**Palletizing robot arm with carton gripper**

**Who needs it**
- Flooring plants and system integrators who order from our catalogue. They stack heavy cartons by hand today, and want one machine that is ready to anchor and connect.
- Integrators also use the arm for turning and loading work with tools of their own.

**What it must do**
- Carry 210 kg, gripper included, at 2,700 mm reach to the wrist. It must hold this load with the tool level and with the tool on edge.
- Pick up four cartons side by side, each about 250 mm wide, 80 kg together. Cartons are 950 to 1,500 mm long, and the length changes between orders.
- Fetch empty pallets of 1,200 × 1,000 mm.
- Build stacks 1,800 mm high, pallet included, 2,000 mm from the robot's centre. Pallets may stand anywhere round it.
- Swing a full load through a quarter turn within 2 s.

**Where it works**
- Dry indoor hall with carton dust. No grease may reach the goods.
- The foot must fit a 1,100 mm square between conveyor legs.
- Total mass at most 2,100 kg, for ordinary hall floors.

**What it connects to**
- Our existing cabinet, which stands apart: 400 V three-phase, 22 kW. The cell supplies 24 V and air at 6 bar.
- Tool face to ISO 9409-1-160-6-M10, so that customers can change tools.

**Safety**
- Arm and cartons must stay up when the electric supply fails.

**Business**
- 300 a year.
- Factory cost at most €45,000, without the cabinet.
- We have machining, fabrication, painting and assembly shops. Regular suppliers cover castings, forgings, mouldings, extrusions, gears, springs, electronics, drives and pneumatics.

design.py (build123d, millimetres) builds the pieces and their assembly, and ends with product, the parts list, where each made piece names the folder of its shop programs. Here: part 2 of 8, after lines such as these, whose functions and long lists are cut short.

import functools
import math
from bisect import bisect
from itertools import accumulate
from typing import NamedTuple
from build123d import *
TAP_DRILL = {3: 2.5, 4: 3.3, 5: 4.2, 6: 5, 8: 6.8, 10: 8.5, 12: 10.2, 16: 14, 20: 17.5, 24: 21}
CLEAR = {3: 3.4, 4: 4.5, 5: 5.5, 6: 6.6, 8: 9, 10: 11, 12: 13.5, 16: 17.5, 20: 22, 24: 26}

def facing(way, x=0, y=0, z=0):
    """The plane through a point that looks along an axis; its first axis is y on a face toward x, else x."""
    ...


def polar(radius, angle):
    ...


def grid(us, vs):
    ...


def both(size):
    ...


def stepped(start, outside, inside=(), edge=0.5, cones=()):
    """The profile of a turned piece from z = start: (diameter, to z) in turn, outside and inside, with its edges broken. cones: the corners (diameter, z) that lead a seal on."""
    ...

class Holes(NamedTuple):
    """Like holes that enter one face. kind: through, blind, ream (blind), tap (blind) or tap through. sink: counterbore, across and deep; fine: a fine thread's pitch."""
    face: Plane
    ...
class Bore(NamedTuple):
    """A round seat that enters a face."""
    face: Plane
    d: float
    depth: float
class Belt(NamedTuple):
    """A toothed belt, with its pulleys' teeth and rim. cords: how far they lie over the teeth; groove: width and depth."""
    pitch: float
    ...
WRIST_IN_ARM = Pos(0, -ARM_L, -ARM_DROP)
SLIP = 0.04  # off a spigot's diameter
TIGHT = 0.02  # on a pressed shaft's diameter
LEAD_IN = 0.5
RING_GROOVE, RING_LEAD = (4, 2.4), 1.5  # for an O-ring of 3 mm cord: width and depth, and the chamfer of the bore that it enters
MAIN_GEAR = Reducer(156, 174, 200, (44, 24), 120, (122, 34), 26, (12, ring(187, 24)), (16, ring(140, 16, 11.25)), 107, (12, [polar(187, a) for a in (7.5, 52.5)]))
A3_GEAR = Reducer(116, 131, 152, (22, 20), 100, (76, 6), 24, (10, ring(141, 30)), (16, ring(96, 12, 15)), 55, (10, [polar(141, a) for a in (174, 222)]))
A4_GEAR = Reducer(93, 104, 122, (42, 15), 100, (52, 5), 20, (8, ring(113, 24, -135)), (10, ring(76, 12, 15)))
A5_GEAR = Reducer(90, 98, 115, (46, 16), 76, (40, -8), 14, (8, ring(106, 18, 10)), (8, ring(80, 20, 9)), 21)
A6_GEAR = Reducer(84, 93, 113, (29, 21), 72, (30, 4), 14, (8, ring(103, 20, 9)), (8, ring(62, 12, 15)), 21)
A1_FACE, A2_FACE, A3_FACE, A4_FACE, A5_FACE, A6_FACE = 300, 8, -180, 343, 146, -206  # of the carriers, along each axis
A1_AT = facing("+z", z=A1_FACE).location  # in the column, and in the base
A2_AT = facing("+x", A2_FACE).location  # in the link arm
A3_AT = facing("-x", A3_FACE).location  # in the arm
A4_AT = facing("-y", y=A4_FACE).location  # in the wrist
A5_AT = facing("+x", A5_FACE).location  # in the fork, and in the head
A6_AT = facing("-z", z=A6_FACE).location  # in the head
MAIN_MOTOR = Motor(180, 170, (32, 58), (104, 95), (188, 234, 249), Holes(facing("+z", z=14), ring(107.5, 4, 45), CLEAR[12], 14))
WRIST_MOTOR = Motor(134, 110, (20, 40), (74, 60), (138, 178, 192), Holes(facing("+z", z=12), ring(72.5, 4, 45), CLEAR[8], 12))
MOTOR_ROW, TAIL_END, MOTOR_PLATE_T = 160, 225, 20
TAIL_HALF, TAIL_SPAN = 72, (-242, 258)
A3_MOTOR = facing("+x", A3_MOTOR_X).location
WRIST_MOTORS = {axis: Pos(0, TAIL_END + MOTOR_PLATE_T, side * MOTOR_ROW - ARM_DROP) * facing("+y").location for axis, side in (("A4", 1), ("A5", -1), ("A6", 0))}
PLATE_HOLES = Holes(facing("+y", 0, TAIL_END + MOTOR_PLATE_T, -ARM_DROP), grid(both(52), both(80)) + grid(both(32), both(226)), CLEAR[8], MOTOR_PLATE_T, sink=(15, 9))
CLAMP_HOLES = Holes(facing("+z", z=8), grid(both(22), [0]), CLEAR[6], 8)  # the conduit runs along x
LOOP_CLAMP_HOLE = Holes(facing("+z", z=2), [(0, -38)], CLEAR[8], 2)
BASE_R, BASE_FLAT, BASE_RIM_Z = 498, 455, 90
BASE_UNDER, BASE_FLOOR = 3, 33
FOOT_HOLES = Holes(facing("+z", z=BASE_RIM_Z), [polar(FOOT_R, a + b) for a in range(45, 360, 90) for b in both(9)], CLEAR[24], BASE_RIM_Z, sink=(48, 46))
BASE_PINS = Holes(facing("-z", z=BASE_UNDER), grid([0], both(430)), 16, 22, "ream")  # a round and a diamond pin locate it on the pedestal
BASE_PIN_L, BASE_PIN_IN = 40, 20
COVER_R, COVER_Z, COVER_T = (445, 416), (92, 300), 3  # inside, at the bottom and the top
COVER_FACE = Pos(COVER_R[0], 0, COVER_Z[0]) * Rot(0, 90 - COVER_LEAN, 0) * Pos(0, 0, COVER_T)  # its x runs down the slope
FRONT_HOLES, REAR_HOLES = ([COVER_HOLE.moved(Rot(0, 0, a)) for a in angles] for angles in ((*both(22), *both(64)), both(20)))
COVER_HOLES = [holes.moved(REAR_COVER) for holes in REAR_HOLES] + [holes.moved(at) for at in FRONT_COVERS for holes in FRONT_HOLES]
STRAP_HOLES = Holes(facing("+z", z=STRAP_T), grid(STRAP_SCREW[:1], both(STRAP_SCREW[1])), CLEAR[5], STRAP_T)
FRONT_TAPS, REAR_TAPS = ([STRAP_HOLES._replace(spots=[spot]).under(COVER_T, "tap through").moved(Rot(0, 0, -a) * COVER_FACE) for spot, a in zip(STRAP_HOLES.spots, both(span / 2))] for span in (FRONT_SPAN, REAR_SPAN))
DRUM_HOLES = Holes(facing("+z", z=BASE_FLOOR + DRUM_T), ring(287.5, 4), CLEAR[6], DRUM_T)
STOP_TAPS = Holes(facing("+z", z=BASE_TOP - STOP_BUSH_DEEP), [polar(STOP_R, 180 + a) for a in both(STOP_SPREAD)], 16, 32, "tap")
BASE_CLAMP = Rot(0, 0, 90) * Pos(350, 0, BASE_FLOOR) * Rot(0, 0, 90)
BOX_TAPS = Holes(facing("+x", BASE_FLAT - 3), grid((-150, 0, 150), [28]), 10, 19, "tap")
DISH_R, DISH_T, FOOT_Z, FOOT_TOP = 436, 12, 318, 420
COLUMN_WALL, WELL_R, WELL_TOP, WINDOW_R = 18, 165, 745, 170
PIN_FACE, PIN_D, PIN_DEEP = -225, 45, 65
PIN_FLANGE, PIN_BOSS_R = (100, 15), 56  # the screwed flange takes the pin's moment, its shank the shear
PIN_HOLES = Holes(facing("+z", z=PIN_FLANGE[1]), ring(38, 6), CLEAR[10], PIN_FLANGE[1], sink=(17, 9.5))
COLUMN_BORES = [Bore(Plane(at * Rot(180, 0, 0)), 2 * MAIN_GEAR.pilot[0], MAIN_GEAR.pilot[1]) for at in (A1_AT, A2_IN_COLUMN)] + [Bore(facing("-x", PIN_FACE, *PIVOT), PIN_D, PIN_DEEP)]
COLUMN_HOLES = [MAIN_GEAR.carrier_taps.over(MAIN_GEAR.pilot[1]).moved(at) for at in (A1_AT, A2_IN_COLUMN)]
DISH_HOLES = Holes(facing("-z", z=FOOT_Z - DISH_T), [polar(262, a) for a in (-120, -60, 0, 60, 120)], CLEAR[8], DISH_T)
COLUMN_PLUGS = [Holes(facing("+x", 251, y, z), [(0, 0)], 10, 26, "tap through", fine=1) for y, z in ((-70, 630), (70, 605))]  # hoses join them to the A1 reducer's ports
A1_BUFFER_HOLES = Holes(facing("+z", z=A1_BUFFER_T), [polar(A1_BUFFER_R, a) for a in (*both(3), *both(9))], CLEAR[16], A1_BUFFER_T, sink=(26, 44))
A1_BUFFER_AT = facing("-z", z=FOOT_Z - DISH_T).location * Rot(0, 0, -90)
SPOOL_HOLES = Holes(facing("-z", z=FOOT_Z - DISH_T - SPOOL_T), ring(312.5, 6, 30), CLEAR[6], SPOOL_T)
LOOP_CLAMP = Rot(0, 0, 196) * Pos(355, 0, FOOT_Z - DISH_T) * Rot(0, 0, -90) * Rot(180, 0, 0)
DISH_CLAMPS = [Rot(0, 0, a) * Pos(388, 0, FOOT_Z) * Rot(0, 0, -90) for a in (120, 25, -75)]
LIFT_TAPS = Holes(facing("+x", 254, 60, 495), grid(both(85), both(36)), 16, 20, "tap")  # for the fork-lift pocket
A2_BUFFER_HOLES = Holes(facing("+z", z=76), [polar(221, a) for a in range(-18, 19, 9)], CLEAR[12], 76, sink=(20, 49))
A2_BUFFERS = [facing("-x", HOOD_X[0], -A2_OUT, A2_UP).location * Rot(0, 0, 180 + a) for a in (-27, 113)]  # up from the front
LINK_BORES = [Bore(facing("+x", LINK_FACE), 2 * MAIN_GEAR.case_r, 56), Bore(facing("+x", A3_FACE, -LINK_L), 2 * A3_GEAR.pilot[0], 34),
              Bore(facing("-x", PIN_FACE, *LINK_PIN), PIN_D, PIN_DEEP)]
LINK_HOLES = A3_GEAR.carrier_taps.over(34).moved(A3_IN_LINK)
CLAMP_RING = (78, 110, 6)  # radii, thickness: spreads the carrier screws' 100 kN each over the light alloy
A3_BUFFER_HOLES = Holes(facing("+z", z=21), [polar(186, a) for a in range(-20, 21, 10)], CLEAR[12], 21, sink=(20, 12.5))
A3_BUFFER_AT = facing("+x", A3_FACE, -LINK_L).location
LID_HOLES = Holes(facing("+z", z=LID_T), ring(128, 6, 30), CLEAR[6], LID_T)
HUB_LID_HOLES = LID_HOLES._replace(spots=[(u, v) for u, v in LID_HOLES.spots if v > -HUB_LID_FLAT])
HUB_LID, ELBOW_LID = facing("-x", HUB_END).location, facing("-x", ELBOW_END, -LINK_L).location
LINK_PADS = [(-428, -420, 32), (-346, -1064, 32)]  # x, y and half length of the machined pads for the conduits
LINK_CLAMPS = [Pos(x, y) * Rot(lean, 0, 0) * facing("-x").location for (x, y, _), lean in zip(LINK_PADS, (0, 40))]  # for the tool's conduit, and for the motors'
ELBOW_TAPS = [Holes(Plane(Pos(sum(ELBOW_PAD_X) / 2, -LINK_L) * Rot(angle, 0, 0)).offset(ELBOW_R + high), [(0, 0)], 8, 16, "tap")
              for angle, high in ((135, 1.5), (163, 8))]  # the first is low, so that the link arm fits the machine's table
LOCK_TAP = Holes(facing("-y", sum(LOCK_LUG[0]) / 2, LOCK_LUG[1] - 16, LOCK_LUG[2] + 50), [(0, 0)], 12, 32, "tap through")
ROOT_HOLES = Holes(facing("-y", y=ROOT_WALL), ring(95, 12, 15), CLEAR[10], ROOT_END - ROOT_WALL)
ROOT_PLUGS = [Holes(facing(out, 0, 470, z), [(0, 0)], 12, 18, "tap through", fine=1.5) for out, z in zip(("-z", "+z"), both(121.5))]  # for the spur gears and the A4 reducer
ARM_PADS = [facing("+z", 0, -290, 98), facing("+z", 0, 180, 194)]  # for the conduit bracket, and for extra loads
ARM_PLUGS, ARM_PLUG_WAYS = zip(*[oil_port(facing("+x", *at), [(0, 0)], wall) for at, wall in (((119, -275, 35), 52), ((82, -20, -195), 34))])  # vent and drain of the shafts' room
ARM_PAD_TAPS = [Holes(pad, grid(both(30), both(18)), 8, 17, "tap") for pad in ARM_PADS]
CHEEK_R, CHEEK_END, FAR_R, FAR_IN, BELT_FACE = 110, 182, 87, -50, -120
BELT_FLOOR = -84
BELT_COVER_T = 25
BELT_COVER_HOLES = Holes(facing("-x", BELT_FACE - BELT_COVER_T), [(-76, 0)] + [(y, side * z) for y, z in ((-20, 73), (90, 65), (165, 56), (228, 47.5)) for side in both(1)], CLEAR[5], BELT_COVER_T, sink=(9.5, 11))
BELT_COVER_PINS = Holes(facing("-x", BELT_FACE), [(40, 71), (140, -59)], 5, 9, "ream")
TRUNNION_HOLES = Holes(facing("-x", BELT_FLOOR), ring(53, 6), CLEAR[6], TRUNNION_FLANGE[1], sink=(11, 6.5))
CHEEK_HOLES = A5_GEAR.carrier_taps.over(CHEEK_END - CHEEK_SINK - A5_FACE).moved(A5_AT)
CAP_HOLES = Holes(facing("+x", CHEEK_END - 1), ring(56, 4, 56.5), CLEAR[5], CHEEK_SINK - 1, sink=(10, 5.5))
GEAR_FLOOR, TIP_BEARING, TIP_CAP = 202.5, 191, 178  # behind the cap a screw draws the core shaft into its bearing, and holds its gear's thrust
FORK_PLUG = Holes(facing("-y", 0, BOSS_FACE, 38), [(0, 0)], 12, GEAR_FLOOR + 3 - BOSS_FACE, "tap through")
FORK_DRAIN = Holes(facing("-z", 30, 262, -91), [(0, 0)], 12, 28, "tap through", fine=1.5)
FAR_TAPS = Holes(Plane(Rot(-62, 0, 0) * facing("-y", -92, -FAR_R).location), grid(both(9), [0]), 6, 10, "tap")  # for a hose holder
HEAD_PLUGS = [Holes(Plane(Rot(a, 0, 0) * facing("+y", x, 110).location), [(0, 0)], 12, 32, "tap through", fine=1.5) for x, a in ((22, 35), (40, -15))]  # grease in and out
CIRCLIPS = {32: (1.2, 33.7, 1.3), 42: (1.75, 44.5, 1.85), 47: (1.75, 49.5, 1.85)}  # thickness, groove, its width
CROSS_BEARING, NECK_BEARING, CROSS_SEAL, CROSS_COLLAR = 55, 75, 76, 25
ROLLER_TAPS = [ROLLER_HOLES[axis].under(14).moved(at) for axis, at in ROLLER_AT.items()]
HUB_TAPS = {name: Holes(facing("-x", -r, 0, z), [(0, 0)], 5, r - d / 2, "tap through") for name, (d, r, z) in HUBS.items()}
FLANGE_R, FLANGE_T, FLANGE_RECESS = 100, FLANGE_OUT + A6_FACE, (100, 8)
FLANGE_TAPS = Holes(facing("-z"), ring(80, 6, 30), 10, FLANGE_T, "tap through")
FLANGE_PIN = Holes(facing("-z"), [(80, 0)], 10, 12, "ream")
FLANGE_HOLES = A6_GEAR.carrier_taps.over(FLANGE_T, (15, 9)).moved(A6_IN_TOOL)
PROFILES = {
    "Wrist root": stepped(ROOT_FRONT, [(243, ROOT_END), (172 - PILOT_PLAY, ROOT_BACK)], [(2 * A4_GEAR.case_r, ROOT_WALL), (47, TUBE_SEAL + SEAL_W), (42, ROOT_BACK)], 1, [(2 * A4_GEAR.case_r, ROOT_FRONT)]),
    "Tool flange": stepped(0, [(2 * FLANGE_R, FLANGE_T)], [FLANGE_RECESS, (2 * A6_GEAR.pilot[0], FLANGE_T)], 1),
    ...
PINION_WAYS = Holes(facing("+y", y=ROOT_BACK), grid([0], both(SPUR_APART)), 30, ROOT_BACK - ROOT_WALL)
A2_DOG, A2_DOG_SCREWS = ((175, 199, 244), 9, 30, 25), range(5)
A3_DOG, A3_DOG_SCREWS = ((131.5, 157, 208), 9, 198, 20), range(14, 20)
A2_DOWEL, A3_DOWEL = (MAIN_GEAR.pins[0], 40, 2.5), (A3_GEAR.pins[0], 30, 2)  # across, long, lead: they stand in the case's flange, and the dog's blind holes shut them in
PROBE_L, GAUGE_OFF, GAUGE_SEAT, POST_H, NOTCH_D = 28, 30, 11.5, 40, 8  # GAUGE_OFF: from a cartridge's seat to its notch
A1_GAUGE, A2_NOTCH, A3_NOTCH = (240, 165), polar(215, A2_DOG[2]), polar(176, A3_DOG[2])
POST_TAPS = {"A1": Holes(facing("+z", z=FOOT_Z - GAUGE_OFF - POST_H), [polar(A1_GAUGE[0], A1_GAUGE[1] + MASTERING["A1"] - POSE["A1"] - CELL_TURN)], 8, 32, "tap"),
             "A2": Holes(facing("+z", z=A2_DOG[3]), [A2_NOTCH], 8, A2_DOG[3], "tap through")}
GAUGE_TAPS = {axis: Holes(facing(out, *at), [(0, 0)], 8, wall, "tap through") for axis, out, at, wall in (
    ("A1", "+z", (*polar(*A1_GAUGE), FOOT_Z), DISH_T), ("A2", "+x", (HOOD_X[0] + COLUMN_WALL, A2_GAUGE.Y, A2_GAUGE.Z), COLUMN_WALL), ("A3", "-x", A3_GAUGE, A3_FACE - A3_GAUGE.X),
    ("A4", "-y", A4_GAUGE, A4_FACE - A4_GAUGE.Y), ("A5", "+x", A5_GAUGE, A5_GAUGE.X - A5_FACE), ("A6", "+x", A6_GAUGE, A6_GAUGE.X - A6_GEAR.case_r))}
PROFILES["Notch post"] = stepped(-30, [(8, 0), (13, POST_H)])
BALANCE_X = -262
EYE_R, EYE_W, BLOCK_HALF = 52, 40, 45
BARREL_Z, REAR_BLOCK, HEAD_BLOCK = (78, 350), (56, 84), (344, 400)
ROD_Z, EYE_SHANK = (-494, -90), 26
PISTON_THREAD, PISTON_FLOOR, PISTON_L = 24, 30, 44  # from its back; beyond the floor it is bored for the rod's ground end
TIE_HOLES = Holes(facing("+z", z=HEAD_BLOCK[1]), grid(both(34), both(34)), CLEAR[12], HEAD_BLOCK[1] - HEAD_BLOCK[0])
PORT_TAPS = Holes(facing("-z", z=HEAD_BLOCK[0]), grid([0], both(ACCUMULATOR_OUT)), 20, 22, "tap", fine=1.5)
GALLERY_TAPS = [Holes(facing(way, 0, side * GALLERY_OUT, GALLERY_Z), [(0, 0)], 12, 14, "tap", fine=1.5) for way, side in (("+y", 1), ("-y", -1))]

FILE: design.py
RELIEF_TAP = Holes(facing("-x", -BLOCK_HALF, 0, 366), [(0, 0)], 12, 17, "tap through", fine=1.5)
REAR_SEAT = Bore(facing("+z", z=REAR_BLOCK[1]), 79.1, 6)
HEAD_SEATS = [Bore(facing("-z", z=HEAD_BLOCK[0]), *REAR_SEAT[1:]), Bore(facing("-z", z=BARREL_Z[1]), 58, 28), Bore(facing("+z", z=HEAD_BLOCK[1]), 36.2, 23)]
SEAL_SEAT, GUIDE_GROOVE = Bore(TIE_HOLES.face, 46, 12), Bore(facing("+z", z=385), 39.1, 4)
GLAND_T, GLAND_SPIGOT = 10, 4
GLAND_BORE = Bore(facing("-z", z=-GLAND_SPIGOT), 36.2, GLAND_SPIGOT + GLAND_T)
BARREL_RING = 35  # radius of the O-ring's groove
EYE_LAND, SNAP_RINGS = 31, (2.9, 35.6)  # the eye's width between the bearing's snap rings, and where these begin
EYE_SEATS = [Bore(facing("-x", -EYE_LAND / 2), 75 - TIGHT, EYE_LAND), *[Bore(facing(way, x), 82, (EYE_W - EYE_LAND) / 2) for way, x in zip(("-x", "+x"), both(EYE_W / 2))]]
PIN_COLLAR = PIN_FACE - BALANCE_X - EYE_W / 2
PROFILES.update({
    "Pivot pin": stepped(2 - PIN_DEEP, [(PIN_D + TIGHT, 0), PIN_FLANGE, (54, PIN_COLLAR), (PIN_D, PIN_COLLAR + EYE_W - 0.3)], edge=0.8),
    "Pin washer": stepped(0, [(54, 6)], [(13.5, 6)]),
    "Balance barrel": stepped(BARREL_Z[0], [(79, REAR_BLOCK[1] + 1), (80, HEAD_BLOCK[0] - 1), (79, BARREL_Z[1])], [(63, BARREL_Z[1])], 1),
    "Piston rod": stepped(ROD_Z[0] - PISTON_FLOOR, [(24, ROD_Z[0]), (36 - SLIP, ROD_Z[1]), (24, ROD_Z[1] + 32)], edge=1.5),
    "Piston": stepped(0, [(62.8, PISTON_L)], [(TAP_DRILL[24], PISTON_THREAD), (24.4, PISTON_FLOOR), (36, PISTON_L)], cones=[(36, PISTON_L), (62.8, 0)]),
})
PISTON_GROOVES = [(54.6, 16, 22.6), (59.9, 6, 10)]  # for the seal and the guide strip
ROD_RELIEFS = [(19.6, ROD_Z[0] - 6, ROD_Z[0]), (19.6, ROD_Z[1], ROD_Z[1] + 6)]
ROD_GROOVE, BACK_UP_T = (36 - 2 * RING_GROOVE[1], ROD_Z[0] + 4.5, ROD_Z[0] + 10), 1.4  # for the O-ring, with a back-up ring on the side away from the oil

# ---- Pedestal, mostly
FLOOR_PLATE, TOP_PLATE, PLATE_T, POST = 980, 920, 25, (610, 12)
GUSSET_T, PEDESTAL_HOLE_R = 15, 200
LAND_DEEP, LAND_HALF, LAND_W = 1.5, 105, 80  # the lands for the base's feet, milled level after welding
TOP_LEVEL = PLATE_T - LAND_DEEP
ANCHOR_HOLES = Holes(facing("+z", z=PLATE_T), grid(both(440), both(300)) + grid(both(300), both(440)), CLEAR[24], PLATE_T)

# ---- Connector boxes, on a bracket at the base's rear
BRACKET_X, BRACKET_T, BRACKET_END, BRACKET_Z = BASE_FLAT - 3, 4, 180, (12, 206)
WING_TURN, WING_R, WING_END = -45, 507, 33  # the bracket's wing, which follows the base round and carries the motor box: its face, and its end along that
ROOF_R, ROOF_Y = 436, (-200, 100)  # the roof closes the gap between the bracket and the cable cover
BOX_SIZES, BOX_Z, BOX_WALL, BOX_LID_T = {"Motor box": (170, 175, 135), "Resolver box": (275, 165, 100)}, 127, 7, 4
BOX_AT = {"Motor box": Rot(0, 0, WING_TURN) * facing("+x", WING_R, 118, BOX_Z).location, "Resolver box": facing("+x", BRACKET_X + BRACKET_T, -48, BOX_Z).location}
BOX_CORNERS = {name: grid(both(w / 2 - 14), both(h / 2 - 14)) for name, (w, h, _) in BOX_SIZES.items()}
BOX_BACK_TAPS = {"Motor box": [Holes(facing("-z"), BOX_CORNERS["Motor box"][:2], 6, 15, "tap"), Holes(facing("-z"), [(0, 58)], 6, BOX_WALL, "tap through")],
                 "Resolver box": [Holes(facing("-z"), BOX_CORNERS["Resolver box"], 6, 15, "tap")]}
BOX_SCREW_ROOM = Holes(BOX_TAPS.face, [(BOX_AT["Resolver box"].position.Y + u, BOX_Z + v) for u, v in BOX_CORNERS["Resolver box"] if v < 0], 14, 8, "blind")
BOX_LID_HOLES = {name: Holes(facing("+z", z=BOX_LID_T), spots, CLEAR[6], BOX_LID_T) for name, spots in BOX_CORNERS.items()}
BOX_INLET_D, BOARD_X = 50, -35
BOX_INLETS = {name: Holes(facing("-z", x, 40), [(0, 0)], BOX_INLET_D, BOX_WALL) for name, x in zip(BOX_SIZES, (-21, BOARD_X))}
EARTH_TAPS = {name: Holes(facing("-z", *spot), [(0, 0)], 6, BOX_WALL, "tap through") for name, spot in zip(BOX_SIZES, ((-45, -18), (-95, 38)))}
BOARD, STANDOFF_L = (140, 76, 1.6), 25  # its plugs lie within a finger's length of the rim
BOARD_AT = Pos(BOARD_X, -32, BOX_WALL + STANDOFF_L)
BOARD_HOLES = Holes(facing("+z", z=BOARD[2]), grid(both(65), both(33)), 3.2, BOARD[2])
RESOLVER_PLUGS, DATA_PLUG = [(x, -24) for x in range(-50, 51, 20)], (-56, 15)
RESOLVER_SIGNALS = ["SIN{}", "COS{}", "TEMP{}", "REF_P", "VMID", "VMID", "GND", "REF_N"]
BOARD_TAPS = Holes(facing("-z", BOARD_X, BOARD_AT.position.Y), BOARD_HOLES.spots, 3, BOX_WALL, "tap through")
MOTOR_SOCKET_HOLES = Holes(facing("+z", z=BOX_LID_T + 4), grid(both(65), both(16)), CLEAR[4], 4)  # heavy-duty socket, size 24 B
DATA_SOCKET_HOLES = Holes(facing("+z", z=BOX_LID_T + 4), grid(both(14), both(14)), CLEAR[4], 4)  # M23 flange socket
SOCKET_PAD, SOCKET_PAD_SIZE, SOCKET_WINDOW = facing("+x", BOX_SIZES["Motor box"][0] / 2 - 1.5, 0, 95), (both(73), both(25), 6), (both(56), both(18), 5.5)  # milled on the motor box's side
MOTOR_SOCKET_AT, DATA_SOCKET_AT = SOCKET_PAD.offset(-BOX_LID_T).location, Pos(85, 45)
HOOD_L, HOOD_GLAND, HOOD_ENTRY = 104, (42, 22), facing("-x", -59, 0, 72).location  # the motor cable's plug, with its entry at the side
SPARE_PORTS = Holes(facing("+z", z=BOX_LID_T), grid((-85, -5, 35), [52]), 16, BOX_LID_T, "tap through", fine=1.5)  # plugged, in the resolver box's lid
SERVICE_AT = (135, 167)
COVER_PORTS = [Holes(Plane(Rot(0, 0, a) * COVER_FACE), [(-76, 0)], 50, COVER_T + 1) for a in (-26, -6, 23)]
GLAND_NUT = (50, 60, 5)  # its teeth bite through the bracket's paint

# ---- Earthing: serrated washers DIN 6798 A bite through the paint at each screwed joint. Base, pedestal and link arm have M8 studs,
# and the base a second one for the cabinet's 16 mm2 conductor
SERRATED, LUG_GAP = {4: (4.3, 8, 0.5), 6: (6.4, 11, 0.7), 8: (8.4, 15, 0.8), 10: (10.5, 18, 0.9)}, 0.8
STUD_L, STUD_OUT, STUD_NUT = 35, 19, (8, 13, 6.8)
BASE_STUDS = Holes(BOX_TAPS.face, grid((-40, 100), [28]), 8, 16, "tap")
PEDESTAL_STUD = Holes(facing("+x", TOP_PLATE / 2, 40, PLATE_T / 2), [(0, 0)], 8, 18, "tap")
LINK_STUD = Holes(facing("-x", *LINK_PADS[1][:2]), [(-14, -40)], 8, 18, "tap")

# ---- Conduit brackets on the arm
ELBOW_BRACKET_T, ELBOW_STEP = 6, (-212, 166)  # y of the riser, z of the upper leg's top
ELBOW_TOP = ARM_PADS[0].origin.Z + ELBOW_BRACKET_T
ARM_CLAMPS = [Pos(-126, -292, ELBOW_TOP) * Rot(0, 0, -30), Pos(82, -262, ELBOW_TOP) * Rot(0, 0, 45), facing("+x", TAIL_HALF, 178, 50).location * Rot(0, 0, -80)]
ELBOW_PLAN = [(-164, -322, 8), (122, -322, 8), (122, -234, 8), (25, -234, 6), (25, -130, 8), (-55, -130, 8), (-55, -258, 10), (-164, -258, 8)]
TAIL_GUIDE = Pos(-TAIL_HALF, 188, 130) * Rot(148, 0, 0) * facing("-x").location
TOP_CLAMP = Pos(-15, -166, ELBOW_STEP[1]) * Rot(0, 0, -90)
WRIST_BRACKET_T, WRIST_BRACKET_X, WRIST_BRACKET_SCREWS = 6, 246, (7, 8, 9)
WRIST_BRACKET_Y = A4_FACE + A4_GEAR.flange[0]
WRIST_BRACKET_SIDE = [(390, -68), (390, 12), (340, 12, 20), (112, -68, 10), (140, -112, 10), (340, -68, 20)]
WRIST_CLAMP = facing("+x", WRIST_BRACKET_X, 160, -72).location * Rot(0, 0, -190)

# ---- Gripper: z = 0 is the flange, x runs along the cartons
ENDS = [Location(), Rot(0, 0, 180)]
CORNERS = [(1, 1), (1, -1), (-1, -1), (-1, 1)]
ADAPTER_T, SPACER_DISC_T, SPACER_TUBE, SPACER_FOOT, SPACER_FOOT_T = 16, 15, (120, 8, 16), 200, 15  # the spacer is light alloy, sized for half its yield beside the welds
WASHERS = {6: (6.4, 12, 1.6), 10: (10.5, 20, 2), 12: (13, 24, 2.5)}  # ISO 7089, under the heads that bear on the spacer and on the cylinder angles
SPACER_TOP = -ADAPTER_T - SPACER_DISC_T  # of its tube
DECK_Z, DECK, DECK_T = -165, (both(135), (-205, 328)), 10  # it fills the room between the bridges, so that no hose drops in
ADAPTER_HOLES = FLANGE_TAPS.over(ADAPTER_T, (17, 10.5))
SPACER_HOLES = Holes(facing("-z", z=SPACER_TOP), grid(both(24), both(87)) + grid(both(87), both(24)), CLEAR[10], SPACER_DISC_T)  # their heads stand well clear of the tube, for its weld
SPACER_PIN = Holes(facing("+z", z=-ADAPTER_T), FLANGE_PIN.spots, 10, SPACER_DISC_T, "ream through")
SPACER_FOOT_HOLES = Holes(facing("+z", z=DECK_Z + SPACER_FOOT_T), grid(both(82), (-82, 0, 82)) + grid([0], both(82)), CLEAR[12], SPACER_FOOT_T)
DECK_HOLES = Holes(facing("-z", z=DECK_Z - DECK_T), SPACER_FOOT_HOLES.spots, CLEAR[12], DECK_T)
DECK_PINS = Holes(DECK_HOLES.face, [(-38, -38), (38, 38)], 10, DECK_T, "ream through")
PROFILES["Adapter disc"] = stepped(-ADAPTER_T, [(210, 0), (FLANGE_RECESS[0] - SLIP, 6)], [(70, 6)], 1)
PROFILES["Spacer disc"] = stepped(SPACER_TOP, [(210, -ADAPTER_T), (70 - 0.15, 6 - ADAPTER_T)], [(56, 6 - ADAPTER_T)], 1)
BEAM_L, BEAM_Y, BEAM_Z, BEAM = 1860, 235, -348, (80, 40)  # slot 8 profile
BEAM_TOP, BEAM_BOTTOM, BEAM_END = BEAM_Z + BEAM[1] / 2, BEAM_Z - BEAM[1] / 2, BEAM_L / 2
SLOT_LIP = 4.5
RAIL_L, RAIL_Y, RAIL_PITCH, GUIDE_H = 820, BEAM_Y + 20, 60, 30  # profile rail, size 20: on each beam, from the saddle to each end
CLAMP_RAIL_L = 520  # under each beam, along the clamps' travel only
RAIL_X = BEAM_END - 2 - RAIL_L / 2
RAIL_HOLES = {length: Holes(facing("+z", z=17.5), grid(range(20 - length // 2, length // 2, RAIL_PITCH), [0]), CLEAR[5], 17.5, sink=(9.5, 8.5)) for length in (RAIL_L, CLAMP_RAIL_L)}
CARRIAGE_TAPS = Holes(facing("+z", z=GUIDE_H), grid(both(18), both(16)), 5, 7, "tap")
SOLE_T = 10
SOLE_Z = BEAM_TOP + GUIDE_H + SOLE_T  # top of the soles
BRIDGE_X, BRIDGE_W, BRIDGE_END, WEB_T, SOLE_END, ARCH_Z = 185, 90, 320, 8, 286, -215
BRIDGE_OUTLINE = [(225, ARCH_Z, 45), (225, SOLE_Z), (280, SOLE_Z), (280, ARCH_Z, 36), (BRIDGE_END, ARCH_Z), (BRIDGE_END, DECK_Z)]
# The saddle stands fast on the beams between the two bridges: deck, two cheeks on feet, and two webs
SADDLE_HALF, SADDLE_Y, SADDLE_FOOT = 114, 195, (both(104), (183, BEAM_Y + BEAM[0] / 2))
SADDLE_CHEEK, SADDLE_WINDOW = [(98, BEAM_TOP + SOLE_T), (SADDLE_HALF, ARCH_Z), (SADDLE_HALF, DECK_Z - DECK_T)], (both(62), (-296, -208))
SADDLE_HOLES = Holes(facing("+z", z=BEAM_TOP + SOLE_T), grid(both(88), (BEAM_Y - 20, BEAM_Y + 20)), CLEAR[8], SOLE_T)
UPRIGHT_TOP, SHELF_Z, SHELF_T, HANGER_Y = -122, -213, 12, 395
YOKE_X, YOKE_GAP, TIP_Y = 869, 32, 658
YOKE_OUTLINE = [(215, -216, 45), (215, SOLE_Z), (278, SOLE_Z), (278, -222, 40), (358, -222, 20), (640, -368, 30), (640, -466, 4), (674, -466, 4), (674, -346, 40), (378, -183, 20)]
TIP_OUTLINE = [(16, -385), (16, -545, 20), (48, -575, 8), (48, -638, 8)]
YOKE_GUIDE_X = 850
CLAMP_X, CLAMP_T, CLAMP_GUIDE_X = 660, 10, 610
CLAMP_SOLE_X = (565, CLAMP_X + CLAMP_T + 8)
CLAMP_SOLE_Z = BEAM_BOTTOM - GUIDE_H - SOLE_T  # its underside
CLAMP_SOLE_WINDOW, CLAMP_SOLE_WINDOW_Y = ((585, 645), both(80), 20), 130  # two, between the belt clamp and the carriages
CLAMP_OUTLINE = [(610, -578, 8), (610, -455, 14), (440, -455, 60), (370, CLAMP_SOLE_Z, 14)]
PUSHER_X, PUSHER_T, PUSHER_Y, PUSHER_Z, PUSHER_STROKE = 650, 4, 310, -512, 25
PUSHER_HOLES = Holes(facing("-x", PUSHER_X - PUSHER_T, 0, PUSHER_Z), [(side * PUSHER_Y + y, 0) for side in both(1) for y in both(12)], CLEAR[6], PUSHER_T)
PUSHER_WINDOW, ANGLE_T = (both(45), both(15), 2), 5
ANGLE_RIB, ANGLE_RIB_Y = [(10, 0), (72, 0), (66, 12, 8), (24, 18, 20), (12, 36, 6), (0, 36), (0, 10)], 44  # from the angle's inside corner
ANGLE_HOLES = Holes(facing("+x", CLAMP_X + CLAMP_T + ANGLE_T, 0, PUSHER_Z + 50), grid(both(28), [0]), CLEAR[8], ANGLE_T)
TWIN_HOLES = Holes(facing("+z", CLAMP_X + 68, 0, PUSHER_Z + 16 + ANGLE_T), grid(both(22), both(16)), CLEAR[6], ANGLE_T)
END_T = 12
END_TAB, END_TAB_AT = (55, 60, 10), Pos(BEAM_END + END_T, -170, -373)  # length, width and thickness of the tab that loose hoses are tied to
END_HOLES = Holes(facing("+x", BEAM_END + END_T, 0, BEAM_Z), grid((*both(BEAM_Y - 20), *both(BEAM_Y + 20)), [0]), CLEAR[8], END_T)
# Three AT10 belts run between the beams from end to end. Each moves a pair of carriers against each other, one on each strand: the yokes, the bridges and the clamps
NARROW_BELT, WIDE_BELT, BELT_Y = Belt(10, 25, 18, 30, 0.9, (5.2, 2.5)), Belt(10, 50, 18, 54, 0.9, (5.2, 2.5)), 160
TRAVEL = {"yoke": (0, 500), "bridge": (0, 200), "clamp": (-200, 200)}
BELT_LANES = {"yoke": BELT_Y, "bridge": -BELT_Y, "clamp": 0}
BELT_SPAN, BELT_SLACK, DRIVE_X, GEARMOTOR_Y = 1780, 2.5, 895, 86  # the idlers are drawn at the slack end of their setting
IDLER_X = BELT_SPAN - BELT_SLACK - DRIVE_X
IDLER_HOLES = Holes(END_HOLES.face, grid([0], both(14)), CLEAR[6], END_T)
IDLER_SHIM = 6  # leaves come out to tension the belt
IDLER_TAPS = IDLER_HOLES.under(10, "tap through", IDLER_SHIM)
# A gearmotor lies along its -x, with its output along z. 0.32 N m x 40 x 0.9 pull the belt with 400 N, 800 at peak, at 225 mm/s;
# the brake holds 1800 N, against 1180 from the pushers. The bridges carry the load, and theirs has twice the ratio
GEARMOTOR_W, GEARMOTOR_ENDS, GEARMOTOR_SHAFT, PULLEY_SEAT = 60, (-55, -150, -205, -217), (16, 28), 59  # ends: of adapter, motor, brake with drive, socket
GEARMOTOR_HOLES = Holes(facing("+x", BEAM_END + END_T - DRIVE_X), grid(both(21), both(21)), CLEAR[6], END_T)
SHAFT_END_TAP = Holes(facing("+z", z=PULLEY_SEAT + GEARMOTOR_SHAFT[1]), [(0, 0)], 6, 16, "tap")
GEARMOTOR_AT = [Plane((end * DRIVE_X, side * GEARMOTOR_Y, BEAM_Z), (end, 0, 0), (0, out, 0)).location for end, side, out in ((-1, 1, 1), (-1, -1, -1), (1, 1, -1))]
GRIP_X, GRIP_HALF = {"yoke": 812, "bridge": BRIDGE_X, "clamp": CLAMP_GUIDE_X}, 40
GRIP_HOLES = Holes(facing("+z", z=SOLE_Z - BEAM_Z), grid([0], both(14)), CLEAR[6], SOLE_T)
GRIP_AT = {name: [Pos(x, side * BELT_LANES[name], BEAM_Z) * Rot(180 * (name == "clamp"), 0, 0) for side in (1, -1)] for name, x in GRIP_X.items()}  # in the near half, and in the far
TRAVEL_STOP_D = 20  # buffers in the beams' slots end each travel: the belt clamps meet the short ones, the clamps' soles the long ones
STOP_LUG_X, STOP_LUG, CLAMP_STOP_Y = CLAMP_SOLE_X[0] + 5, (26, 25, 10), BEAM_Y - 20  # inward a lug on each sole meets a short one, which the lifted bars pass under: width, height, thickness
SHORT_STOP, LONG_STOP = (Holes(facing("+z", z=high), [(0, 0)], CLEAR[8], high, sink=(14, high - SOLE_T)) for high in (18, GUIDE_H + SOLE_T))
VALVE_HOLES = Holes(facing("+x", BEAM_END + END_T + 30, 70, BEAM_Z + 46), grid(both(24), [0]), CLEAR[4], 30)
VALVE_PORT, VALVE_OUTLETS, VALVE_ENDS = 27, both(9), (-34, -48, -78, -88)  # from its axis to the fittings' mouths; ends: of body, pilot, coil, socket
TERMINAL_Y = 262
TIE_MOUNT_H, TIE_MOUNTS = 8, range(140, 901, 190)
LEAD_HOLES, LEAD_D = Holes(facing("+x", WEB_T / 2, 0, BEAM_Z), grid(both(GEARMOTOR_Y), [0]), 22, WEB_T), 7  # in the saddle's webs, for the gearmotors' leads
SADDLE_WEB = [(GEARMOTOR_Y - 19, ARCH_Z, 15), (GEARMOTOR_Y - 19, BEAM_Z - 20, 15), (GEARMOTOR_Y + 19, BEAM_Z - 20, 15), (GEARMOTOR_Y + 19, ARCH_Z, 15),
              (SADDLE_Y - WEB_T / 2, ARCH_Z), (SADDLE_Y - WEB_T / 2, DECK_Z - DECK_T)]
TERMINAL_HOLES = Holes(facing("+z", 0, TERMINAL_Y, DECK_Z + 8), [(-78, 26), (78, -26)], CLEAR[6], 8)
DECK_CLAMPS = [Pos(0, -172, DECK_Z) * Rot(0, 0, 195), Pos(-70, 150, DECK_Z) * Rot(0, 0, 15)]
BAR, BAR_Z, FOAM_T, BAR_CAP_T = (130, 950, 56), -432, 20, 12  # BAR_Z: its top
BAR_WALL, BAR_ROOF, BAR_RIBS = 3, 9, (12, 22)  # the roof is thick only at its three ribs, which take the threads: widths, for the hangers' screws and for the elbow
BAR_PORTS = grid(both(56), (-10, -46))
BAR_CAP_HOLES = Holes(facing("+z", z=BAR_CAP_T), BAR_PORTS, CLEAR[5], BAR_CAP_T, sink=(10, 5))
BAR_CAPS = [end * facing("-y", y=-BAR[1] / 2).location for end in ENDS]
SUCTION, CELL, THROTTLE = grid(both(30), range(-440, 441, 55)), (44, 40), 1  # 52 covered cells lift 3 kN at -35 kPa; each open one lets in 0.1 l/s
HANGER_T, HANGER_SCREW_X, EYE_THREAD = 12, 36, (8, 11.5)  # EYE_THREAD: size and length of the eye bolt's
HANGER_HOLES = Holes(facing("+z", z=HANGER_T), grid(both(HANGER_SCREW_X), (-65, -15, 35)), CLEAR[6], HANGER_T)
HANGERS = [end * Pos(0, HANGER_Y) for end in ENDS]
VACUUM_TAP = Holes(facing("+z", 0, -458), [(0, 0)], 16, BAR_ROOF, "tap through", fine=1.5)
EYE_Z, CLEVIS_TOP, BUSH_Z = BAR_Z + 30, -358, (-240, SHELF_Z + 12)
SPRING = {"wire": 3, "outer": 28, "active_coils": 14, "free_length": 135, "fitted_length": BUSH_Z[0] - CLEVIS_TOP, "ends": "closed"}
BAR_LIFT = 40
YOKE_GUIDES = [Pos(YOKE_GUIDE_X, y, BEAM_TOP) for y in both(RAIL_Y)]
CLAMP_GUIDES = [Pos(CLAMP_GUIDE_X, y, BEAM_BOTTOM) * Rot(180, 0, 0) for y in both(RAIL_Y)]
BRIDGE_GUIDES = [Pos(0, y, BEAM_TOP) for y in both(RAIL_Y)]
RAILS = [end * Pos(RAIL_X, y, BEAM_TOP) for end in ENDS for y in both(RAIL_Y)]
CLAMP_RAILS = [end * guide for end in ENDS for guide in CLAMP_GUIDES]
GUIDE_HOLES = CARRIAGE_TAPS.over(SOLE_T)

# ---- The drilled and tapped holes of each piece, in its own coordinates
HOLES = {
    "Base": [FOOT_HOLES, MAIN_GEAR.case_holes.under(24).moved(A1_AT), STOP_TAPS, BASE_PINS, POST_TAPS["A1"], DRUM_HOLES.under(11), LOOP_CLAMP_HOLE.under(16).moved(BASE_CLAMP),
             BOX_TAPS, BASE_STUDS, BOX_SCREW_ROOM, *[h.under(13, "tap through", 0.4) for h in COVER_HOLES]],
    "Column": [*COLUMN_HOLES, DISH_HOLES.under(15), A1_BUFFER_HOLES.under(20, "tap through", DISH_T).moved(A1_BUFFER_AT), LIFT_TAPS, *COLUMN_PLUGS,
               PIN_HOLES.under(26).moved(COLUMN_BORES[2].face.location), GAUGE_TAPS["A2"], *[A2_BUFFER_HOLES.under(COLUMN_WALL, "tap through").moved(at) for at in A2_BUFFERS]],
    "Link arm": [MAIN_GEAR.case_holes.under(29).moved(A2_AT), LINK_HOLES, HUB_LID_HOLES.under(14).moved(HUB_LID), LID_HOLES.under(14).moved(ELBOW_LID), A3_BUFFER_HOLES.under(23).moved(A3_BUFFER_AT),
                 PIN_HOLES.under(26).moved(LINK_BORES[2].face.location), GAUGE_TAPS["A3"], LINK_STUD, *ELBOW_TAPS, LOCK_TAP, *[CLAMP_HOLES.under(14).moved(at) for at in LINK_CLAMPS]],
    "Arm": [A3_GEAR.case_holes.under(23).moved(A3_AT), MAIN_MOTOR.holes.under(24).moved(A3_MOTOR), ROOT_HOLES.under(24).moved(WRIST_IN_ARM), PLATE_HOLES.under(16), *ARM_PAD_TAPS, *ARM_PLUGS, *ARM_PLUG_WAYS,
            *[CLAMP_HOLES.under(14).moved(at) for at in (ARM_CLAMPS[2], TAIL_GUIDE)]],
    "Fork": [CHEEK_HOLES, Holes(facing("+y", y=A4_FACE), A4_GEAR.carrier_screws[1], 10, 23, "tap"), BELT_COVER_HOLES.under(13), BELT_COVER_PINS, TRUNNION_HOLES.under(14), CAP_HOLES.under(12), FORK_PLUG,
             *ROLLER_TAPS, GAUGE_TAPS["A4"], GAUGE_TAPS["A5"], FORK_DRAIN, FAR_TAPS],
    "Head": [A5_GEAR.case_holes.under(16).moved(A5_AT), A6_GEAR.case_holes.under(16).moved(A6_AT), GAUGE_TAPS["A6"], *HEAD_PLUGS],
    "Hub lid": [HUB_LID_HOLES],
    "Elbow lid": [LID_HOLES],
    "Resolver board": [BOARD_HOLES],
    "Cable drum": [DRUM_HOLES],
    "Cable spool": [SPOOL_HOLES],
    "Buffer block": [A1_BUFFER_HOLES],
    "Front cable cover": FRONT_HOLES + FRONT_TAPS,
    "Rear cable cover": REAR_HOLES + REAR_TAPS + COVER_PORTS,
    "Seam strap": [STRAP_HOLES],
    "Cable dish": [DISH_HOLES, Holes(Plane(A1_BUFFER_AT), A1_BUFFER_HOLES.spots, CLEAR[16], DISH_T), GAUGE_TAPS["A1"], *[CLAMP_HOLES.under(DISH_T, "tap through").moved(at) for at in DISH_CLAMPS],
                   LOOP_CLAMP_HOLE.under(DISH_T, "tap through").moved(LOOP_CLAMP), SPOOL_HOLES.under(DISH_T, "tap through")],
    "A2 stop dog": [Holes(facing("+z", z=A2_DOG[3]), [MAIN_GEAR.case_screws[1][k] for k in A2_DOG_SCREWS], CLEAR[12], A2_DOG[3]), POST_TAPS["A2"], MAIN_GEAR.pin_holes(facing("-z"), A2_DOWEL[1] - MAIN_GEAR.flange[1] + 0.5)],
    "A3 stop dog": [Holes(facing("+z", z=A3_DOG[3]), [A3_GEAR.case_screws[1][k] for k in A3_DOG_SCREWS], CLEAR[10], A3_DOG[3], sink=(17, 10)),
                    Holes(facing("+z", z=A3_DOG[3]), [A3_NOTCH], NOTCH_D, 0.5, "blind"), A3_GEAR.pin_holes(facing("-z"), A3_DOWEL[1] - A3_GEAR.flange[1] + 0.5)],
    "Notch post": [Holes(facing("+z", z=POST_H), [(0, 0)], NOTCH_D, 0.5, "blind"), Holes(facing("+x", 6.5, 0, POST_H - 10), [(0, 0)], 5, 13)],  # the notch, and a hole for a tommy bar
    "Clamp ring": [Holes(facing("+z", z=CLAMP_RING[2]), LINK_HOLES.spots, CLEAR[16], CLAMP_RING[2])],
    "Motor plate": [PLATE_HOLES, *[WRIST_MOTOR.holes.under(MOTOR_PLATE_T, "tap through").moved(at) for at in WRIST_MOTORS.values()]],
    "Wrist root": [ROOT_HOLES, A4_GEAR.case_holes.under(18).moved(A4_AT), *ROOT_PLUGS, PINION_WAYS],
    "Belt cover": [BELT_COVER_HOLES, Holes(facing("+x", BELT_FACE), [(u, -v) for u, v in BELT_COVER_PINS.spots], 5, BELT_COVER_T, "ream through")],
    "Trunnion": [TRUNNION_HOLES],
    "A6 core shaft": [Holes(facing("-z", z=TIP_BEARING + 0.5), [(0, 0)], 6, 13, "tap")],
    **{name: [HUB_TAPS[name]] for name in ("Front coupling", "Rear coupling")},
    "Cheek cap": [CAP_HOLES],
    "Tool flange": [FLANGE_HOLES, FLANGE_TAPS, FLANGE_PIN],
    "Pivot pin": [Holes(facing("+z", z=PIN_COLLAR + EYE_W - 0.3), [(0, 0)], 12, 22, "tap"), PIN_HOLES],

    "Piston": [Holes(facing("+z", z=PISTON_THREAD), [(0, 0)], 24, PISTON_THREAD, "tap through")],
    "Rod eye": [Holes(facing("-z", z=ROD_Z[1]), [(0, 0)], 24, 37, "tap")],
    "Rear eye": [Holes(REAR_SEAT.face, TIE_HOLES.spots, 12, REAR_BLOCK[1] - REAR_BLOCK[0], "tap through"), Holes(REAR_SEAT.face.offset(-6), [(26, 0)], 5, 22)],
    "Cylinder head": [TIE_HOLES, PORT_TAPS, RELIEF_TAP, *GALLERY_TAPS, *[Holes(h.face, h.spots, 10, 96, "blind") for h in GALLERY_TAPS]],
    "Seal gland": [Holes(facing("-z"), TIE_HOLES.spots, CLEAR[12], GLAND_T)],
    "Floor plate": [ANCHOR_HOLES],
    "Top plate": [Holes(facing("+z", z=TOP_LEVEL), FOOT_HOLES.spots, 24, TOP_LEVEL, "tap through"), Holes(facing("+z", z=PLATE_T), BASE_PINS.spots, BASE_PINS.d, BASE_PIN_L - BASE_PIN_IN - BASE_UNDER + LAND_DEEP, "ream"), PEDESTAL_STUD],
    "Box bracket": [BOX_TAPS.over(BRACKET_T), BASE_STUDS.over(BRACKET_T), Holes(facing("-x", BRACKET_X, *SERVICE_AT), [(0, 0)], 40, BRACKET_T),
                    *[h.over(BRACKET_T).moved(at) for name, at in BOX_AT.items() for h in (*BOX_BACK_TAPS[name], EARTH_TAPS[name])],
                    *[Holes(BOX_INLETS[name].face.offset(BRACKET_T), [(0, 0)], BOX_INLET_D, BRACKET_T).moved(at) for name, at in BOX_AT.items()]],
    **{name: [*BOX_BACK_TAPS[name], BOX_INLETS[name], EARTH_TAPS[name], BOX_LID_HOLES[name].under(14).moved(Pos(0, 0, BOX_SIZES[name][2])), own]
       for name, own in zip(BOX_SIZES, (MOTOR_SOCKET_HOLES.under(9).moved(MOTOR_SOCKET_AT), BOARD_TAPS))},
    **{f"{name} gasket": [holes] for name, holes in BOX_LID_HOLES.items()},
    "Bar gasket": [BAR_CAP_HOLES],
    "Belt cover gasket": [Holes(facing("-x", BELT_FACE - 1), BELT_COVER_HOLES.spots + BELT_COVER_PINS.spots, CLEAR[5], 2)],
    "Motor box lid": [BOX_LID_HOLES["Motor box"]],
    "Resolver box lid": [BOX_LID_HOLES["Resolver box"], SPARE_PORTS, DATA_SOCKET_HOLES.under(BOX_LID_T, "tap through").moved(DATA_SOCKET_AT), Holes(SPARE_PORTS.face, [(0, 0)], 24, BOX_LID_T).moved(DATA_SOCKET_AT)],
    "Elbow bracket": [ARM_PAD_TAPS[0].over(ELBOW_BRACKET_T), *[CLAMP_HOLES.under(ELBOW_BRACKET_T, "tap through").moved(at) for at in (*ARM_CLAMPS[:2], TOP_CLAMP)]],
    "Wrist bracket": [Holes(facing("-y", y=WRIST_BRACKET_Y - WRIST_BRACKET_T), [A4_GEAR.case_screws[1][k] for k in WRIST_BRACKET_SCREWS], CLEAR[8], WRIST_BRACKET_T),
                      CLAMP_HOLES.under(WRIST_BRACKET_T, "tap through").moved(WRIST_CLAMP)],
    "Adapter disc": [ADAPTER_HOLES, SPACER_HOLES.under(ADAPTER_T, "tap through"), Holes(facing("+z"), SPACER_PIN.spots, 10, ADAPTER_T, "ream through")],
    "Spacer disc": [SPACER_HOLES, SPACER_PIN],
    "Spacer foot": [SPACER_FOOT_HOLES, Holes(SPACER_FOOT_HOLES.face, [(0, 0)], 70, SPACER_FOOT_T), Holes(SPACER_FOOT_HOLES.face, SPACER_HOLES.spots, 12, SPACER_FOOT_T),  # for the key
                    Holes(facing("-z", z=DECK_Z), DECK_PINS.spots, 10, SPACER_FOOT_T, "ream through")],
    "Deck": [DECK_HOLES, DECK_PINS, TERMINAL_HOLES.under(DECK_T, "tap through"), *[CLAMP_HOLES.under(DECK_T, "tap through").moved(at) for at in DECK_CLAMPS],
             Holes(facing("+z", z=DECK_Z), SADDLE_HOLES.spots, 18, DECK_T)],
    "Saddle foot": [SADDLE_HOLES],
    "Saddle web": [LEAD_HOLES],
    "Bridge sole": [*[GUIDE_HOLES.moved(at) for at in BRIDGE_GUIDES], GRIP_HOLES.moved(Pos(0, BELT_LANES["bridge"], BEAM_Z))],
    "Bridge web": [Holes(facing("+x", WEB_T / 2), grid((*both(85), *both(135)), [-195]), CLEAR[8], WEB_T)],
    "Upright": [Holes(facing("+y", y=BRIDGE_END + WEB_T), grid(both(15), (-145, -195, -270)), CLEAR[8], WEB_T)],
    "Yoke plate": [Holes(facing("+x", WEB_T / 2), grid(both(358), [-202]), 8, WEB_T)],
    "End tab": [Holes(facing("+z", END_TAB[0] / 2), [(0, 0)], CLEAR[10], END_TAB[2])],
    "Shelf": [Holes(facing("+z", 0, HANGER_Y, SHELF_Z), [(0, 0)], 30.5, SHELF_T)],
    "Beam": [Holes(facing(way, side * BEAM_END), grid(both(20), [0]), 8, 22, "tap") for way, side in (("+x", 1), ("-x", -1))],
    "End plate": [END_HOLES, VALVE_HOLES.under(END_T, "tap through"), *[IDLER_HOLES.moved(Pos(0, y)) for y in BELT_LANES.values()],
                  *[GEARMOTOR_HOLES.moved(Pos(DRIVE_X, y, BEAM_Z)) for y in both(GEARMOTOR_Y)]],
    "Yoke sole": [*[GUIDE_HOLES.moved(at) for at in YOKE_GUIDES], *[GRIP_HOLES.moved(at) for at in GRIP_AT["yoke"]]],
    "Hook tip": [Holes(facing("-y", 0, -5, -618), grid((-33, 0, 33), [0]), 14, 10)],  # for fingers that are cut to suit a pallet; none is fitted
    "Clamp sole": [*[GUIDE_HOLES.moved(at) for at in CLAMP_GUIDES], GRIP_HOLES.moved(GRIP_AT["clamp"][0])],
    "Clamp plate": [*[ANGLE_HOLES.under(CLAMP_T, "tap through").moved(Pos(0, y)) for y in both(PUSHER_Y)],
                    Holes(facing("+x", CLAMP_X + CLAMP_T), grid(both(592), (-474, -560)), 10, CLAMP_T),
                    Holes(facing("+x", CLAMP_X + CLAMP_T), grid(both(386), [-557]) + grid(both(190), [-473]), 16, CLAMP_T)],
    "Pusher": [PUSHER_HOLES],
    "Cylinder angle": [ANGLE_HOLES],
    "Vacuum bar": [Holes(facing("-z", z=-BAR[2]), SUCTION, THROTTLE, BAR_WALL), VACUUM_TAP, *[HANGER_HOLES.under(BAR_ROOF, "tap through").moved(at) for at in HANGERS],
                   *[BAR_CAP_HOLES.under(15).moved(at) for at in BAR_CAPS]],
    "Bar cap": [BAR_CAP_HOLES, Holes(BAR_CAP_HOLES.face, grid(both(22), [-28]), 14, 6, "blind")],
    "Hanger plate": [HANGER_HOLES, Holes(HANGER_HOLES.face, [(0, 0)], EYE_THREAD[0], HANGER_T, "tap through")],
}


# ---- Features that many pieces share

def turned(profile, at=Location(), mode=Mode.ADD, rounds=()):
    """A profile of (radius, z) revolved about the z of a place; rounds: (corner's index, radius)."""
    with BuildSketch(Plane.XZ) as half:
        Polygon(*profile, align=None)
        for index, radius in rounds:
            fillet(half.vertices().sort_by_distance(profile[index])[0], radius)
    add(at * Solid.revolve(half.sketch.face(), 360, Axis.Z), mode=mode)


def rod(r, z0, z1, at=Location(), mode=Mode.ADD):
    add(at * Solid.make_cylinder(r, abs(z1 - z0), Plane.XY.offset(min(z0, z1))), mode=mode)


def block(xs, ys, zs, at=Location(), mode=Mode.ADD):
    add(at * Solid.make_box(*(abs(b - a) for a, b in (xs, ys, zs)), Plane((min(xs), min(ys), min(zs)))), mode=mode)


def outline(corners):
    """A face through corners (u, v) or (u, v, radius)."""
    with BuildSketch() as shape:
        Polygon(*[c[:2] for c in corners], align=None)
        for corner in corners:
            if len(corner) > 2:
                fillet(shape.vertices().sort_by_distance(corner[:2])[0], corner[2])
    return shape.sketch.face()


def oblong(us, vs, radius):
    return outline([(us[0], vs[0], radius), (us[1], vs[0], radius), (us[1], vs[1], radius), (us[0], vs[1], radius)])


def mirrored(corners):
    """The corners of one half, and of its mirror image about u = 0."""
    return corners + [(-c[0], *c[1:]) for c in corners[::-1]]


def prism(face, z0, z1, at=Location(), mode=Mode.ADD):
    add(at * Pos(0, 0, z0) * Solid.extrude(face, (0, 0, z1 - z0)), mode=mode)


def wrap(circles, grow=0.0):
    """The face inside a taut band round circles (u, v, r), listed anticlockwise."""
    circles = [(Vector(u, v), r + grow) for u, v, r in circles]
    pairs = list(zip(circles, circles[1:] + circles[:1]))
    outward = [math.degrees(math.atan2((b - a).Y, (b - a).X) - math.acos((r - s) / (b - a).length)) for (a, r), (b, s) in pairs]
    edges = []
    for k, ((a, r), (b, s)) in enumerate(pairs):
        start, sweep = outward[k - 1], (outward[k] - outward[k - 1]) % 360
        edges.append(Edge.make_three_point_arc(*(a + Vector(polar(r, start + sweep * f)) for f in (0, 0.5, 1))))
        edges.append(Edge.make_line(a + Vector(polar(r, outward[k])), b + Vector(polar(s, outward[k]))))
    return Face(Wire(edges))


def drafted(circles, z0, z1, at, grow=0.0, edge=0.0, draft=2.0):
    """A cast boss round circles, widest at z = 0 (the parting) and drawn toward z0 and z1, with rounded edges."""
    levels = [z0, 0, z1] if z0 < 0 < z1 else [z0, z1]
    wires = [Pos(0, 0, z) * wrap(circles, grow - abs(z) * math.tan(math.radians(draft))).outer_wire() for z in levels]
    boss = Solid.make_loft(wires, ruled=True)
    if edge:
        boss = boss.fillet(edge, [e for e in boss.edges() if e.bounding_box().size.Z < 0.01 and abs(e.center().Z) > 0.01])
    return at * boss


def section(x, y0, y1, z0, z1, n, mid, slope=0.035):
    """The outline across X at x: y0 to y1 wide at the parting, z0 to z1 high; n: 2 an ellipse, 6 nearly square."""
    y, half, edges = (y0 + y1) / 2, (y1 - y0) / 2, []
    for high, power in zip((z1 - mid, z0 - mid), n):
        lean = slope * abs(high)
        turns = [k * math.pi / 400 for k in range(401)]
        rise = [abs(math.sin(t)) ** (2 / power) if 0 < k < 400 else 0 for k, t in enumerate(turns)]
        fine = [Vector(x, y + (half - lean * r) * math.copysign(abs(math.cos(t)) ** (2 / power), math.cos(t)), mid + high * r) for t, r in zip(turns, rise)]
        run = [0, *accumulate((b - a).length for a, b in zip(fine, fine[1:]))]
        spots = [(bisect(run, s := run[-1] * k / 12) - 1, s) for k in range(1, 12)]
        points = [fine[0], *(fine[i] + (fine[i + 1] - fine[i]) * ((s - run[i]) / (run[i + 1] - run[i])) for i, s in spots), fine[-1]]
        ways = [Vector(0, -lean, way * high).normalized() * (run[-1] / 12) for way in (1, -1)]
        edges.append(Edge.make_spline(points, ways, parameters=list(range(13)), scale=False))
    return Wire(edges)


def body(rows, at, wall=0.0, count=12):
    """A smooth solid through rows (x, y0, y1, z0, z1, n, parting), or with wall the room inside it."""
    flat = [(r[0], r[1] + wall, r[2] - wall, r[3] + wall, r[4] - wall, *(r[5] if isinstance(r[5], tuple) else (r[5], r[5])), r[6]) for r in rows]
    steps = [math.hypot(b[0] - a[0], max(abs(v - u) for u, v in zip(a[1:5], b[1:5]))) for a, b in zip(flat, flat[1:])]
    rates = [[(v - u) / h for u, v in zip(a, b)] for a, b, h in zip(flat, flat[1:], steps)]
    slopes = [rates[0], *([2 * p * q / (p + q) if p * q > 0 else 0 for p, q in zip(a, b)] for a, b in zip(rates, rates[1:])), rates[-1]]
    wires = []
    for i in range(count):
        s, k = i * sum(steps) / (count - 1), 0
        while k < len(steps) - 1 and s > steps[k]:
            s, k = s - steps[k], k + 1
        t, h = s / steps[k], steps[k]
        r = [(1 + 2 * t) * (1 - t) ** 2 * a + t * (1 - t) ** 2 * h * p + t * t * (3 - 2 * t) * b + t * t * (t - 1) * h * q for a, b, p, q in zip(flat[k], flat[k + 1], slopes[k], slopes[k + 1])]
        wires.append(at * section(*r[:5], (r[5], r[6]), r[7]))
    return Solid.make_loft(wires)


def pilot_depth(holes):
    """How deep the drill's full diameter goes ahead of a blind thread or reamed hole."""
    return holes.depth + (2 * holes.pitch if holes.kind == "tap" else 1.5 if holes.kind == "ream" else 0)


def drill(*patterns):
    for holes in patterns:
        r, end = holes.d / 2, -holes.depth
        core = holes.drill_d / 2
        mouth = [(0, 0.5), (holes.sink[0] / 2, 0.5), (holes.sink[0] / 2, -holes.sink[1]), (r, -holes.sink[1])] if holes.sink[0] else [(0, 0.5), (r, 0.5)]
        if "through" in holes.kind:
            tip = [(r, end - 0.5), (0, end - 0.5)]
        else:
            tip = list(dict.fromkeys([(r, end), (core, end), (core, -pilot_depth(holes)), (0, -pilot_depth(holes) - core * math.tan(math.radians(31 if holes.kind == "blind" else 20)))]))
        tool = Solid.revolve(Face(Wire.make_polygon([(x, 0, z) for x, z in mouth + tip])), 360, Axis.Z)
        add([holes.face.location * Pos(u, v) * tool for u, v in holes.spots], mode=Mode.SUBTRACT)


def bore(*seats, lead=LEAD_IN):
    for seat in seats:
        r = seat.d / 2
        turned([(0, 0), (r + lead, 0), (r, -lead), (r, -seat.depth), (0, -seat.depth)], seat.face.location, Mode.SUBTRACT)


def cross_seat(at, mouth=-BELT_FLOOR, last=CROSS_BEARING):
    """The seat of a cross shaft's bearings, its shoulder's hole, and the circlip's groove behind the last of them."""
    face = Plane(at)
    return Bore(face.offset(mouth), 42, mouth - CROSS_BEARING), Bore(face.offset(CROSS_BEARING), 36, 8), Bore(face.offset(last + 12 + CIRCLIPS[42][2]), *CIRCLIPS[42][1:])


def recess(*grooves):
    for groove in grooves:
        rod(groove.d / 2, -groove.depth, 0, groove.face.location, Mode.SUBTRACT)


def clipped_seat(seat, shoulder, groove):
    bore(seat)
    recess(shoulder, groove)


ON_X = facing("+x").location  # sketches in y and z, drawn along x
ON_Y = facing("-y").location  # sketches in x and z, drawn along -y
